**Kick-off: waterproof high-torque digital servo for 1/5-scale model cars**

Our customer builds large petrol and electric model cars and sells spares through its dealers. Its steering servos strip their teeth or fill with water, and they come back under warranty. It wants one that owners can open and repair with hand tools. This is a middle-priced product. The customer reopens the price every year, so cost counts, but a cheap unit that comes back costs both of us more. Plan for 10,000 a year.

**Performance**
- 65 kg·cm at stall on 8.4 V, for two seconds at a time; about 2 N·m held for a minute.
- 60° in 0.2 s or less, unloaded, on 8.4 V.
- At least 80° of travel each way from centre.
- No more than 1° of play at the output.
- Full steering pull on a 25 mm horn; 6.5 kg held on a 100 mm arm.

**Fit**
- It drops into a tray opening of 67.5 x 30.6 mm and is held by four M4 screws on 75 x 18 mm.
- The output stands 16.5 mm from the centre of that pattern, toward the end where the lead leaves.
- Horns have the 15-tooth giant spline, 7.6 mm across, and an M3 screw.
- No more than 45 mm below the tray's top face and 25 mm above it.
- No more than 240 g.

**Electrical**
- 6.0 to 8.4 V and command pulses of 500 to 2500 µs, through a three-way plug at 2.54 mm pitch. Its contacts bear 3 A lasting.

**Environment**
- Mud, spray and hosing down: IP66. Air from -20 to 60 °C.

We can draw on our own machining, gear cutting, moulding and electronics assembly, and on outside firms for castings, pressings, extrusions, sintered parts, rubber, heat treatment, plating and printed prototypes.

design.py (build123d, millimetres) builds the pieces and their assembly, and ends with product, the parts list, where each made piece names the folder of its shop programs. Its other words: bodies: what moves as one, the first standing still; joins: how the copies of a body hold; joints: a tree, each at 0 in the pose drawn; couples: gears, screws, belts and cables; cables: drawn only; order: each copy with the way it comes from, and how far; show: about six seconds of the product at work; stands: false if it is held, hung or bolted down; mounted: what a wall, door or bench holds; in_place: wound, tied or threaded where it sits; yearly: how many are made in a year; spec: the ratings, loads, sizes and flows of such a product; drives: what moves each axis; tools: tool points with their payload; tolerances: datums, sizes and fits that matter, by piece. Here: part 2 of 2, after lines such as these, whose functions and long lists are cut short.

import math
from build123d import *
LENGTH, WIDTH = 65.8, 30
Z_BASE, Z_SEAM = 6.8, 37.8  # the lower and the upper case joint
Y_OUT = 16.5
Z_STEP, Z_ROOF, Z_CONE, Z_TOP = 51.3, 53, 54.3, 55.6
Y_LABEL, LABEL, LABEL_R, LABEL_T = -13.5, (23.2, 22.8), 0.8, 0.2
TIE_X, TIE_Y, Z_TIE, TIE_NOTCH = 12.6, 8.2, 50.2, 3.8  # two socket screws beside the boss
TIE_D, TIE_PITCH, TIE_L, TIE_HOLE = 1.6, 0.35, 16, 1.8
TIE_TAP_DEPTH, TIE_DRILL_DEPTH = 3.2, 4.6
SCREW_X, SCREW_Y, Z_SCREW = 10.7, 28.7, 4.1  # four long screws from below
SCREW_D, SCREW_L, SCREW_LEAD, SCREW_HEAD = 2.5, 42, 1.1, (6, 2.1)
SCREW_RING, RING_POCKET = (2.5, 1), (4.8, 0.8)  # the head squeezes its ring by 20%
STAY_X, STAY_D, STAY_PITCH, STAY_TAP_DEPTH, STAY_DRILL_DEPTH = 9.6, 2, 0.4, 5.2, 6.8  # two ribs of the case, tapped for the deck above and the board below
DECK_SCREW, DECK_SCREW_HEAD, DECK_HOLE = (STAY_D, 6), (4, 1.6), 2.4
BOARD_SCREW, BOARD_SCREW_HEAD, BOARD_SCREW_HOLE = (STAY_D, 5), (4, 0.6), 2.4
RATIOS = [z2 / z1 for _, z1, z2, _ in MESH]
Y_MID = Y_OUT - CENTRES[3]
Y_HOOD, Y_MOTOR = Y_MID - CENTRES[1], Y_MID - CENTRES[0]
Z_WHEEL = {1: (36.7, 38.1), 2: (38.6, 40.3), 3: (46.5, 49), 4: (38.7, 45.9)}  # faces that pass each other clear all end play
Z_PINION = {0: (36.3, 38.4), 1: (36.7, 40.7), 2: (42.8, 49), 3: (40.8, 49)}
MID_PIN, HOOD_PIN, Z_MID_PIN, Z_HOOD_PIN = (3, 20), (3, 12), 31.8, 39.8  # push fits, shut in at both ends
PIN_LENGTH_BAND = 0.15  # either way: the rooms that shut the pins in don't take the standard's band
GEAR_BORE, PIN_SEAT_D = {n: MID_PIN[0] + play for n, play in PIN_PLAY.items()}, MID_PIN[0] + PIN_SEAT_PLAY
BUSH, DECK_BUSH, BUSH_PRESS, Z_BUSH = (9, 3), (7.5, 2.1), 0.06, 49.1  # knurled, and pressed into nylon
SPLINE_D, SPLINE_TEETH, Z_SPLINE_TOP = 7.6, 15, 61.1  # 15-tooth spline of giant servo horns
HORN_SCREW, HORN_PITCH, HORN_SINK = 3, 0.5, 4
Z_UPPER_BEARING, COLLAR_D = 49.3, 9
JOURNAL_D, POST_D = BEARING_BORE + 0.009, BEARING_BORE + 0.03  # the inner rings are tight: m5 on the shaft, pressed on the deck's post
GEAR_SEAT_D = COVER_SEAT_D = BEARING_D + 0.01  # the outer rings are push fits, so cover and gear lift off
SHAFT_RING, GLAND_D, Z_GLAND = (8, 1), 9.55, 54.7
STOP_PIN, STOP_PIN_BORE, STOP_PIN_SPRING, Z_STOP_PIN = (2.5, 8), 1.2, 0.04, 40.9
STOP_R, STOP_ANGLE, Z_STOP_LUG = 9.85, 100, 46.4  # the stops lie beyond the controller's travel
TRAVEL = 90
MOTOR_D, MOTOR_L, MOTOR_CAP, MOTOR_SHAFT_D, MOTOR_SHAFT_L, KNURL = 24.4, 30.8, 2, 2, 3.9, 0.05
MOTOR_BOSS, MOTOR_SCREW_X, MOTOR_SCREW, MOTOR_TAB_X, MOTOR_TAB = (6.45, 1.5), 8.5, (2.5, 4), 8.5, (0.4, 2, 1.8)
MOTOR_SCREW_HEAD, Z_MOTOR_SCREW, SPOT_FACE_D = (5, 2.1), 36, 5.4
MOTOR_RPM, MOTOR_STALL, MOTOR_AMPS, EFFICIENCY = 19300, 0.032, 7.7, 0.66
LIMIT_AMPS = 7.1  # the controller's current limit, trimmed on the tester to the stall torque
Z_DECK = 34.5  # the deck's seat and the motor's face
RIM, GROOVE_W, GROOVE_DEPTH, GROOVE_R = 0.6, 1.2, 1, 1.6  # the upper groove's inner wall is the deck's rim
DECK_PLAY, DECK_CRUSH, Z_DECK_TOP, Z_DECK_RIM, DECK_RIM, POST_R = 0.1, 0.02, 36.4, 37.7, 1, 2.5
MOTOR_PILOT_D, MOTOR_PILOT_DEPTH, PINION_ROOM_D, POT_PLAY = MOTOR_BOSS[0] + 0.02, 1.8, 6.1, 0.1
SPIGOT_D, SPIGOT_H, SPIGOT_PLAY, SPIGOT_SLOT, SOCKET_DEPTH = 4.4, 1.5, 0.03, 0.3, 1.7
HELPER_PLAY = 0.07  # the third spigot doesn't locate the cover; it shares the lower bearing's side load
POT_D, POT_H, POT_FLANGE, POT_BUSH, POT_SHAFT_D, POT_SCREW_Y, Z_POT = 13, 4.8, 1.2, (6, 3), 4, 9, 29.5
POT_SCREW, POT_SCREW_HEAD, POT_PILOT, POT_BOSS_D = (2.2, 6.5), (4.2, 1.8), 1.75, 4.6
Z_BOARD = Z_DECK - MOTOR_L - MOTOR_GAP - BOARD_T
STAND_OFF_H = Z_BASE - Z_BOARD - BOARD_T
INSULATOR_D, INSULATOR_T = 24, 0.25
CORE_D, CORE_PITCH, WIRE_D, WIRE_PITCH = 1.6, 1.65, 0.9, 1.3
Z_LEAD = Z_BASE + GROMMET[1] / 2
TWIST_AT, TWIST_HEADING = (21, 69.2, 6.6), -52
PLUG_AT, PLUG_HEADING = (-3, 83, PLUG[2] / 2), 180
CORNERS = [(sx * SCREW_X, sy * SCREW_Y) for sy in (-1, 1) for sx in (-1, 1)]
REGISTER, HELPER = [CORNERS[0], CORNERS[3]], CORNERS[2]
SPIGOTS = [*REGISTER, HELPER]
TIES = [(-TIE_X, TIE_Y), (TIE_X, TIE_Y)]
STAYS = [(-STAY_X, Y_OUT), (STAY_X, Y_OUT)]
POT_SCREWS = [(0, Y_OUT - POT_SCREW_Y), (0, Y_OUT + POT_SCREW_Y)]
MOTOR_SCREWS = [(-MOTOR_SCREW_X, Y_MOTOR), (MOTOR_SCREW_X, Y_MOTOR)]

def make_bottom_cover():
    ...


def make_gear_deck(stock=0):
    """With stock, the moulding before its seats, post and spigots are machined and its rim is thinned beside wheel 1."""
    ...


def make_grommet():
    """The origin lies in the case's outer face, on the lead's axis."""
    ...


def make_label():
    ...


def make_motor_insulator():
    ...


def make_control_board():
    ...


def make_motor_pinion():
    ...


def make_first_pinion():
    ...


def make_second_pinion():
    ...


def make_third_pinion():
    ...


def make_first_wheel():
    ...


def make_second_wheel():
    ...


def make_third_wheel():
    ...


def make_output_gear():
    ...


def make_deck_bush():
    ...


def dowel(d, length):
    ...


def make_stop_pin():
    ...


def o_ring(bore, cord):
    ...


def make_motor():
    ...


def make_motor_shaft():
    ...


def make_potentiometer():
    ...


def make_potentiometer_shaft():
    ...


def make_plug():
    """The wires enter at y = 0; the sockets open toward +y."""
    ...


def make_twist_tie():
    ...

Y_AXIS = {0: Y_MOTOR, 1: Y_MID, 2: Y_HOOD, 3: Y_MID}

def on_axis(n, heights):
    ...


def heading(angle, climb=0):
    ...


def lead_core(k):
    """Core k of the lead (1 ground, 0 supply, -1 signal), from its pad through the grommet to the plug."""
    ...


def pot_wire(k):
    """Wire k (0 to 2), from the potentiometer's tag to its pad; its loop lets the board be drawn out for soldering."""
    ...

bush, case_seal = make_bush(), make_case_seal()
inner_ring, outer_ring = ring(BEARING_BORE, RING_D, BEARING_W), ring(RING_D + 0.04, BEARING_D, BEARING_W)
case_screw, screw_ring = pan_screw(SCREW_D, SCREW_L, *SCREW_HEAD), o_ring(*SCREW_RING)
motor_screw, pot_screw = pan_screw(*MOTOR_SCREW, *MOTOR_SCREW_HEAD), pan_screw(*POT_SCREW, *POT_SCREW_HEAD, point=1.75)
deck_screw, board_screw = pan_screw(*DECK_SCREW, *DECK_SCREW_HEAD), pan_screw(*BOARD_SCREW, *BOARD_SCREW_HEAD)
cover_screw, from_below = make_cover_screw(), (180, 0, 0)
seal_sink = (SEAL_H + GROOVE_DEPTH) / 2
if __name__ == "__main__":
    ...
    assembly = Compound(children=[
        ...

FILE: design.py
        Location((0, 0, 0)) * make_bottom_cover(),  # Bottom cover-1
        Location((0, 0, Z_DECK)) * make_gear_deck(),  # Gear deck-1
        Location((0, Y_LABEL, Z_ROOF)) * make_label(),  # Label-1
        *[Location((0, 0, z - seal_sink)) * case_seal for z in (Z_SEAM, Z_BASE)],  # Case seal
        Location((0, LENGTH / 2, Z_LEAD)) * make_grommet(),  # Grommet-1
        Location((0, Y_MOTOR, Z_DECK)) * make_motor(),  # Motor-1
        Location((0, Y_MOTOR, Z_DECK)) * make_motor_shaft(),  # Motor shaft-1
        on_axis(0, Z_PINION) * make_motor_pinion(),  # Motor pinion-1
        on_axis(1, Z_WHEEL) * make_first_wheel(),  # First wheel-1
        on_axis(1, Z_PINION) * make_first_pinion(),  # First pinion-1
        on_axis(2, Z_WHEEL) * make_second_wheel(),  # Second wheel-1
        on_axis(2, Z_PINION) * make_second_pinion(),  # Second pinion-1
        on_axis(3, Z_WHEEL) * make_third_wheel(),  # Third wheel-1
        on_axis(3, Z_PINION) * make_third_pinion(),  # Third pinion-1
        Location((0, Y_OUT, Z_WHEEL[4][0])) * make_output_gear(),  # Output gear-1
        Location((0, Y_OUT + STOP_R, Z_STOP_PIN)) * make_stop_pin(),  # Stop pin-1
        Location((0, Y_MID, Z_MID_PIN)) * dowel(*MID_PIN),  # Centre pin-1
        Location((0, Y_HOOD, Z_HOOD_PIN)) * dowel(*HOOD_PIN),  # Hood pin-1
        *[Location((0, y, Z_BUSH)) * bush for y in (Y_MID, Y_HOOD)],  # Bush
        Location((0, Y_MID, Z_DECK)) * make_deck_bush(),  # Deck bush-1
        *[Location((0, Y_OUT, z)) * inner_ring for z in (Z_WHEEL[4][0], Z_UPPER_BEARING)],  # Bearing inner ring
        *[Location((0, Y_OUT, z)) * outer_ring for z in (Z_WHEEL[4][0], Z_UPPER_BEARING)],  # Bearing outer ring
        Location((0, Y_OUT, Z_GLAND - SHAFT_RING[1] / 2)) * o_ring(*SHAFT_RING),  # Shaft O-ring-1
        Location((0, Y_OUT, Z_POT)) * make_potentiometer(),  # Potentiometer-1
        Location((0, Y_OUT, Z_POT)) * make_potentiometer_shaft(),  # Potentiometer shaft-1
        Location((0, 0, Z_BOARD)) * make_control_board(),  # Control board-1
        Location((0, Y_MOTOR, Z_DECK - MOTOR_L - INSULATOR_T)) * make_motor_insulator(),  # Motor insulator-1
        *[Location((x, y, Z_TIE)) * cover_screw for x, y in TIES],  # Cover screw
        *[Location((x, y, Z_SCREW), from_below) * case_screw for x, y in CORNERS],  # Case screw
        *[Location((x, y, Z_SCREW + RING_POCKET[1] / 2)) * screw_ring for x, y in CORNERS],  # Screw O-ring
        *[Location((x, y, Z_MOTOR_SCREW)) * motor_screw for x, y in MOTOR_SCREWS],  # Motor screw
        *[Location((x, y, Z_POT - POT_FLANGE), from_below) * pot_screw for x, y in POT_SCREWS],  # Potentiometer screw
        *[Location((x, y, Z_DECK_TOP)) * deck_screw for x, y in STAYS],  # Deck screw
        *[Location((x, y, Z_BOARD), from_below) * board_screw for x, y in STAYS],  # Board screw
        Location(PLUG_AT, PLUG_HEADING - 90) * make_plug(),  # Plug-1
        Plane(TWIST_AT, x_dir=heading(TWIST_HEADING + 90), z_dir=heading(TWIST_HEADING)).location * make_twist_tie(),  # Twist tie-1
    ])

RATIO = math.prod(RATIOS)
STALL = round(MOTOR_STALL * LIMIT_AMPS / MOTOR_AMPS * RATIO * EFFICIENCY, 1)
MOTOR = f"brushed DC motor 370, 8.4 V, {MOTOR_RPM} rpm, stall torque {MOTOR_STALL} N m at {MOTOR_AMPS} A, knurled shaft, with suppression varistor"
POT = "servo potentiometer 13 mm, 5k linear, 220 degrees, flatted shaft"
# At stall, with the link pulling on the horn, either bearing carries up to 600 N
BEARING = "ball bearing 688A, open, 8 x 16 x 4, clearance C3, static rating 710 N"
GEAR_STEEL, NYLON = "case-hardening steel 16MnCr5", "PA6-GF30"


def put(*copies, way=1, travel=30):
    return {"put": list(copies), "from": [0, 0, way], "travel": travel}


def copies(name, count):
    return [f"{name}-{k + 1}" for k in range(count)]


def bored(*seats):
    """Seats, each (x, y, z, diameter), that set the gears' centres: they are machined after moulding."""
    return [{"at": list(at), "d": d, "size": [-0.01, 0.01], "position": 0.03} for *at, d in seats]


def female(d, pitch, x, y, top, depth):
    return {"male": False, "d": d, "pitch": pitch, "from": [x, y, top], "to": [x, y, top - depth]}


def hardened_pin(size, grams):
    return {"bought": f"hardened dowel pin {size[0]} m6 x {size[1]}, steel, ISO 8734, length held to +-{PIN_LENGTH_BAND}", "material": "hardened steel, 60 HRC", "finish": "ground steel", "grams": grams}


product = {
    "name": "Giant waterproof digital servo, 65 kg cm, for 1/5-scale model cars",
    "yearly": 10000,
    # Grease on teeth, pins and bearings, heat paste in the motor's cradle, varnish on the board and silicone in the grommet are no pieces here
    "pieces": {
        "Middle case": {"folder": "middle_case", "material": "aluminium 6063-T6", "finish": "#1f7fd0 anodised aluminium",
                        "threads": [female(TIE_D, TIE_PITCH, x, y, Z_SEAM - Z_BASE - GROOVE_DEPTH, TIE_TAP_DEPTH) for x, y in TIES]
                        + [female(STAY_D, STAY_PITCH, x, y, z, depth) for x, y in STAYS for z, depth in ((Z_DECK - Z_BASE, STAY_TAP_DEPTH), (-STAND_OFF_H, -STAY_TAP_DEPTH))]},
        "Top cover": {"folder": "top_cover", "material": NYLON, "finish": "#2e2e32 plastic"},
        "Bottom cover": {"folder": "bottom_cover", "material": NYLON, "finish": "#2e2e32 plastic"},
        "Gear deck": {"folder": "gear_deck", "material": NYLON, "finish": "#2e2e32 plastic"},
        "Label": {"folder": "label", "material": "PET", "finish": "#10b0ee plastic"},
        "Case seal": {"folder": "case_seal", "material": "rubber NBR", "finish": "black rubber"},
        "Grommet": {"folder": "grommet", "material": "rubber CR", "finish": "black rubber"},
        "Motor pinion": {"folder": "motor_pinion", "material": "brass C360", "finish": "brass"},
        **{f"{which} {what}": {"folder": f"{which.lower()}_{what}", "material": GEAR_STEEL, "finish": "steel"} for which in ("First", "Second", "Third") for what in ("wheel", "pinion")},
        "Output gear": {"folder": "output_gear", "material": GEAR_STEEL, "finish": "nickel"},
        "Bush": {"folder": "bush", "material": "brass C360", "finish": "brass"},
        "Deck bush": {"folder": "deck_bush", "material": "brass C360", "finish": "brass"},
        "Control board": {"folder": "control_board", "material": "FR4", "finish": "green"},
        "Motor insulator": {"folder": "motor_insulator", "material": "PET", "finish": "white plastic"},
        "Motor": {"bought": MOTOR, "material": "steel", "finish": "zinc steel", "grams": 51,
                  "threads": [female(MOTOR_SCREW[0], 0.45, x, 0, 0, 3) for x, _ in MOTOR_SCREWS]},
        "Motor shaft": {"bought": MOTOR, "material": "steel", "finish": "steel", "grams": 0.8},
        "Potentiometer": {"bought": POT, "material": "PBT", "finish": "black plastic", "grams": 1.8},
        "Potentiometer shaft": {"bought": POT, "material": "acetal (POM)", "finish": "black plastic", "grams": 0.3},
        "Bearing inner ring": {"bought": BEARING, "material": "bearing steel 100Cr6", "finish": "steel", "grams": 1},
        "Bearing outer ring": {"bought": BEARING, "material": "bearing steel 100Cr6", "finish": "steel", "grams": 2.1},
        "Centre pin": hardened_pin(MID_PIN, 1.1),
        "Hood pin": hardened_pin(HOOD_PIN, 0.66),
        "Stop pin": {"bought": f"coiled spring pin {STOP_PIN[0]} x {STOP_PIN[1]}, heavy duty, ISO 8748", "material": "spring steel", "finish": "steel", "grams": 0.23},
        "Shaft O-ring": {"bought": f"ORING {SHAFT_RING[0]}x{SHAFT_RING[1]}", "material": "rubber NBR"},
        "Screw O-ring": {"bought": f"ORING {SCREW_RING[0]}x{SCREW_RING[1]}", "material": "rubber NBR"},
        "Cover screw": {"bought": f"ISO4762 M{TIE_D}x{TIE_L}", "material": "stainless steel A2", "finish": "blackened steel"},  # set with thread lock
        "Case screw": {"bought": f"thread-forming washer head screw for plastics {SCREW_D} x {SCREW_L}, head {SCREW_HEAD[0]}, cross recess", "material": "stainless steel A2", "finish": "steel", "grams": 1.8,
                       "threads": [{"male": True, "d": SCREW_D, "pitch": -SCREW_LEAD, "from": [0, 0, 10 - SCREW_L], "to": [0, 0, -SCREW_L]}]},
        "Motor screw": {"bought": f"ISO7045 M{MOTOR_SCREW[0]}x{MOTOR_SCREW[1]}"},  # set with thread lock
        "Deck screw": {"bought": f"ISO7045 M{DECK_SCREW[0]}x{DECK_SCREW[1]}"},  # set with thread lock
        "Board screw": {"bought": f"wafer head screw M{BOARD_SCREW[0]} x {BOARD_SCREW[1]}, head {BOARD_SCREW_HEAD[0]} x {BOARD_SCREW_HEAD[1]}, cross recess, thread lock patch", "material": "steel", "finish": "zinc steel", "grams": 0.15,
                        "threads": [{"male": True, "d": STAY_D, "pitch": STAY_PITCH, "from": [0, 0, 0], "to": [0, 0, -BOARD_SCREW[1]]}]},
        "Potentiometer screw": {"bought": f"TAPPING {POT_SCREW[0]}x{POT_SCREW[1]}"},
        "Plug": {"bought": "JR servo plug for DC power and signal, three sockets at 2.54 mm, crimped on a flat 20 AWG lead", "material": "PA6", "finish": "black plastic", "grams": 0.6},
        "Twist tie": {"bought": "twist tie, plastic-coated wire", "material": "PVC", "finish": "black plastic", "grams": 0.2},
    },
    "bodies": {
        "frame": ["Middle case-1"],
        "output": ["Output gear-1", "Stop pin-1", "Bearing outer ring-1", "Bearing inner ring-2", "Potentiometer shaft-1"],
        "gear 3": ["Third wheel-1", "Third pinion-1"],
        "gear 2": ["Second wheel-1", "Second pinion-1"],
        "gear 1": ["First wheel-1", "First pinion-1"],
        "rotor": ["Motor shaft-1", "Motor pinion-1"],
    },
    "joins": [
        # The wheels are driven by their serrations; retaining compound fills what the quench leaves open
        *[[f"{which} pinion-1", f"{which} wheel-1", "press"] for which in ("First", "Second", "Third")],
        ["Motor pinion-1", "Motor shaft-1", "press"],
        ["Stop pin-1", "Output gear-1", "press"],
        ["Bearing inner ring-2", "Output gear-1", "press"],
        ["Bearing inner ring-1", "Gear deck-1", "press"],
        ["Deck bush-1", "Gear deck-1", "press"],
        ["Bush-1", "Top cover-1", "press"],
        ["Bush-2", "Top cover-1", "press"],
        ["Control board-1", "Motor-1", "solder"],
        ["Motor insulator-1", "Motor-1", "glue"],
        ["Label-1", "Top cover-1", "glue"],
    ],
    "joints": [
        # The range is the controller's; the stop pin meets the cover's lugs 10 degrees further on
        {"name": "output", "type": "hinge", "on": "frame", "moves": "output", "at": [0, Y_OUT, Z_UPPER_BEARING], "axis": [0, 0, 1], "range": [-TRAVEL, TRAVEL]},
        *[{"name": f"gear {n}", "type": "hinge", "on": "frame", "moves": f"gear {n}", "at": [0, Y_AXIS[n], sum(Z_PINION[n]) / 2], "axis": [0, 0, 1]} for n in (3, 2, 1)],
        {"name": "rotor", "type": "hinge", "on": "frame", "moves": "rotor", "at": [0, Y_MOTOR, Z_DECK], "axis": [0, 0, 1]},
    ],
    "couples": [
        {"follows": "gear 3", "drive": "output", "ratio": -RATIOS[3], "between": ["Third pinion-1", "Output gear-1"]},
        {"follows": "gear 2", "drive": "gear 3", "ratio": -RATIOS[2], "between": ["Second pinion-1", "Third wheel-1"]},
        {"follows": "gear 1", "drive": "gear 2", "ratio": -RATIOS[1], "between": ["First pinion-1", "Second wheel-1"]},
        {"follows": "rotor", "drive": "gear 1", "ratio": -RATIOS[0], "between": ["Motor pinion-1", "First wheel-1"]},
    ],
    # Rated is a third of stall, for the intermittent duty of steering: the current limit folds back to it
    "drives": [{"joint": "output", "by": ["Motor-1", "Motor shaft-1"], "rated": round(STALL / 3, 1), "peak": STALL, "speed": round(6 * MOTOR_RPM / RATIO), "brake": False}],
    "tools": [{"on": "Output gear-1", "at": [0, Y_OUT, Z_SPLINE_TOP], "payload_kg": 6.5}],  # held at stall on an arm of 100 mm, until the limit folds back; no horn is drawn, so the point lies on the axis
    # Supply rail: 6.0 to 8.4 V from the receiver, by two cores of the lead to J1: 7.1 A for two seconds at most, and 2.4 A lasting, within the plug's 3 A.
    # Logic rail: 3.3 V, 20 mA, from the regulator U2 on the board.
    # Motor: the bridge Q1 to Q4 with its gate drivers U3 and U4, through the motor's tabs, which are soldered into the board.
    # Potentiometer: 3.3 V, wiper and ground by three wires; the wiper goes to the controller's analogue input.
    # Command: pulses of 500 to 2500 us and 2.7 to 5 V by the lead's third core. There is no brake and no stop button: cutting the supply frees the output.
    # Protection: a surge diode at the inlet, and the shunt R5 with its amplifier U5, by which the controller's comparator ends each pulse at the current limit.
    # The firmware (not part of this design) sums the winding's heat from that current, folds the limit back to a third after two seconds of stall,
    # and cuts the drive on a short circuit, or when the thermistor R3, at the foot of the case that holds the motor, reads 70 C.
    "cables": [
        *[{"d": CORE_D, "finish": "#2b3036 plastic", "through": lead_core(k)} for k in (1, 0, -1)],
        *[{"d": WIRE_D, "finish": finish, "through": pot_wire(k)} for k, finish in enumerate(("red plastic", "white plastic", "black plastic"))],
    ],
    "order": [
        {"group": "motor", "steps": [{"put": ["Motor-1", "Motor shaft-1"]}, put("Motor pinion-1", travel=8), put("Motor insulator-1", way=-1, travel=8)]},
        {"group": "deck", "steps": [
            {"put": ["Gear deck-1"]},
            put("Deck bush-1", travel=12),
            put("Potentiometer-1", "Potentiometer shaft-1", way=-1),
            put(*copies("Potentiometer screw", 2), way=-1, travel=15),
            put("@motor", way=-1),
            put(*copies("Motor screw", 2), travel=20),
        ]},
        {"group": "gear 1", "steps": [{"put": ["First pinion-1"]}, put("First wheel-1", way=-1, travel=8)]},
        {"group": "gear 2", "steps": [{"put": ["Second pinion-1"]}, put("Second wheel-1", way=-1, travel=10)]},
        {"group": "gear 3", "steps": [{"put": ["Third pinion-1"]}, put("Third wheel-1", travel=8)]},
        # The upper bearing is pressed on over an anvil in the gear's recess; gear 3 is hooked in under it, and the two go down together
        {"group": "output", "steps": [
            {"put": ["Output gear-1"]},
            put("Stop pin-1", travel=20),
            put("Bearing inner ring-2", "Bearing outer ring-2", travel=15),
            {"put": ["@gear 3"], "from": [0, -1, 0], "travel": 25},
        ]},
        {"group": "top", "steps": [{"put": ["Top cover-1"]}, put("Bush-1", "Bush-2", "Shaft O-ring-1", way=-1, travel=22)]},
        {"group": "bottom", "steps": [{"put": ["Bottom cover-1"]}, put("Case seal-2", travel=12)]},
        {"put": ["Middle case-1"]},
        put("@deck", travel=45),
        put(*copies("Deck screw", 2), travel=20),
        put("Control board-1", way=-1, travel=15),
        put(*copies("Board screw", 2), way=-1, travel=12),  # before the motor's tabs are soldered
        put("Grommet-1", way=-1, travel=12),  # threaded on the lead before this is soldered to the board
        put("Centre pin-1", "Hood pin-1", travel=22),
        put("@gear 1", travel=20),
        put("@gear 2", travel=20),
        put("Bearing inner ring-1", "Bearing outer ring-1", travel=15),
        put("@output", travel=25),
        put("Case seal-1"),
        put("@top"),
        put(*copies("Cover screw", 2)),
        put("@bottom", way=-1, travel=12),
        put(*copies("Screw O-ring", 4), way=-1, travel=8),
        put(*copies("Case screw", 4), way=-1, travel=48),
        put("Label-1", travel=12),
        put("Plug-1", travel=10),  # it comes crimped on the lead
        {"put": ["Twist tie-1"], "in_place": "tied"},
    ],
    "stands": False,  # it can stand on its base, but works screwed down
    "mounted": ["Top cover-1"],  # by its ears, in the servo tray
    "tolerances": {
        "Gear deck": {"datums": [[0, Y_MOTOR - 8, 0], *([x - SPIGOT_D / 2, y, 4] for x, y in REGISTER[::-1])],
                      "features": bored((0, Y_MID, 1, DECK_BUSH[0]), (0, Y_MOTOR, 1, MOTOR_PILOT_D), (0, Y_HOOD, 7, PIN_SEAT_D), (0, Y_OUT, 7, POST_D), *((x, y, 4, SPIGOT_D) for x, y in SPIGOTS))
                      + [{"at": [SCREW_X, SCREW_D * 0.8 - SCREW_Y, Z_SEAM + DECK_CRUSH - Z_DECK], "place": 0.02}]},
        "Top cover": {"datums": [[WIDTH / 2 - 1, 0, 0], *([x - (SPIGOT_D + SPIGOT_PLAY) / 2, y, 1] for x, y in REGISTER[::-1])],
                      "features": bored((0, Y_MID, 13, BUSH[0]), (0, Y_HOOD, 13, BUSH[0]), (0, Y_OUT, 14, COVER_SEAT_D), (*REGISTER[1], 1, SPIGOT_D + SPIGOT_PLAY), (*HELPER, 1, SPIGOT_D + HELPER_PLAY))},
        "Middle case": {"features": [{"at": [STAY_X + STAY_D, Y_OUT, Z_DECK - Z_BASE], "place": 0.02}], "datums": [[(WIDTH - RIM) / 2, 0, Z_SEAM - Z_BASE]]},
        "Output gear": {"features": [{"at": [0, 0, 12], "d": JOURNAL_D, "size": "js5", "position": 0.02, "ra": 0.4}, {"at": [0, 0, 2], "d": GEAR_SEAT_D, "size": "JS6", "ra": 0.4}]},
    },
    "show": [
        {"move": {"output": TRAVEL}, "seconds": 1.2},
        {"move": {"output": -TRAVEL}, "seconds": 2},
        {"move": {"output": 40}, "seconds": 1.2},
        {"move": {"output": -40}, "seconds": 0.9},
        {"move": {"output": 0}, "seconds": 0.7},
    ],
    "spec": {"grams": 200, "volts": 8.4, "ip": 66, "size": [None, None, Z_SPLINE_TOP], "celsius": [-20, 60],
             "mates": [["Output gear-1", f"M{HORN_SCREW}"]],
             "loads": [{"joint": "output", "newton_metres": STALL},
                       {"on": "Output gear-1", "newtons": round(STALL / 0.025), "way": [1, 0, 0], "at": [0, Y_OUT, Z_SPLINE_TOP - 2]}]},  # the link's pull on a horn of 25 mm
}
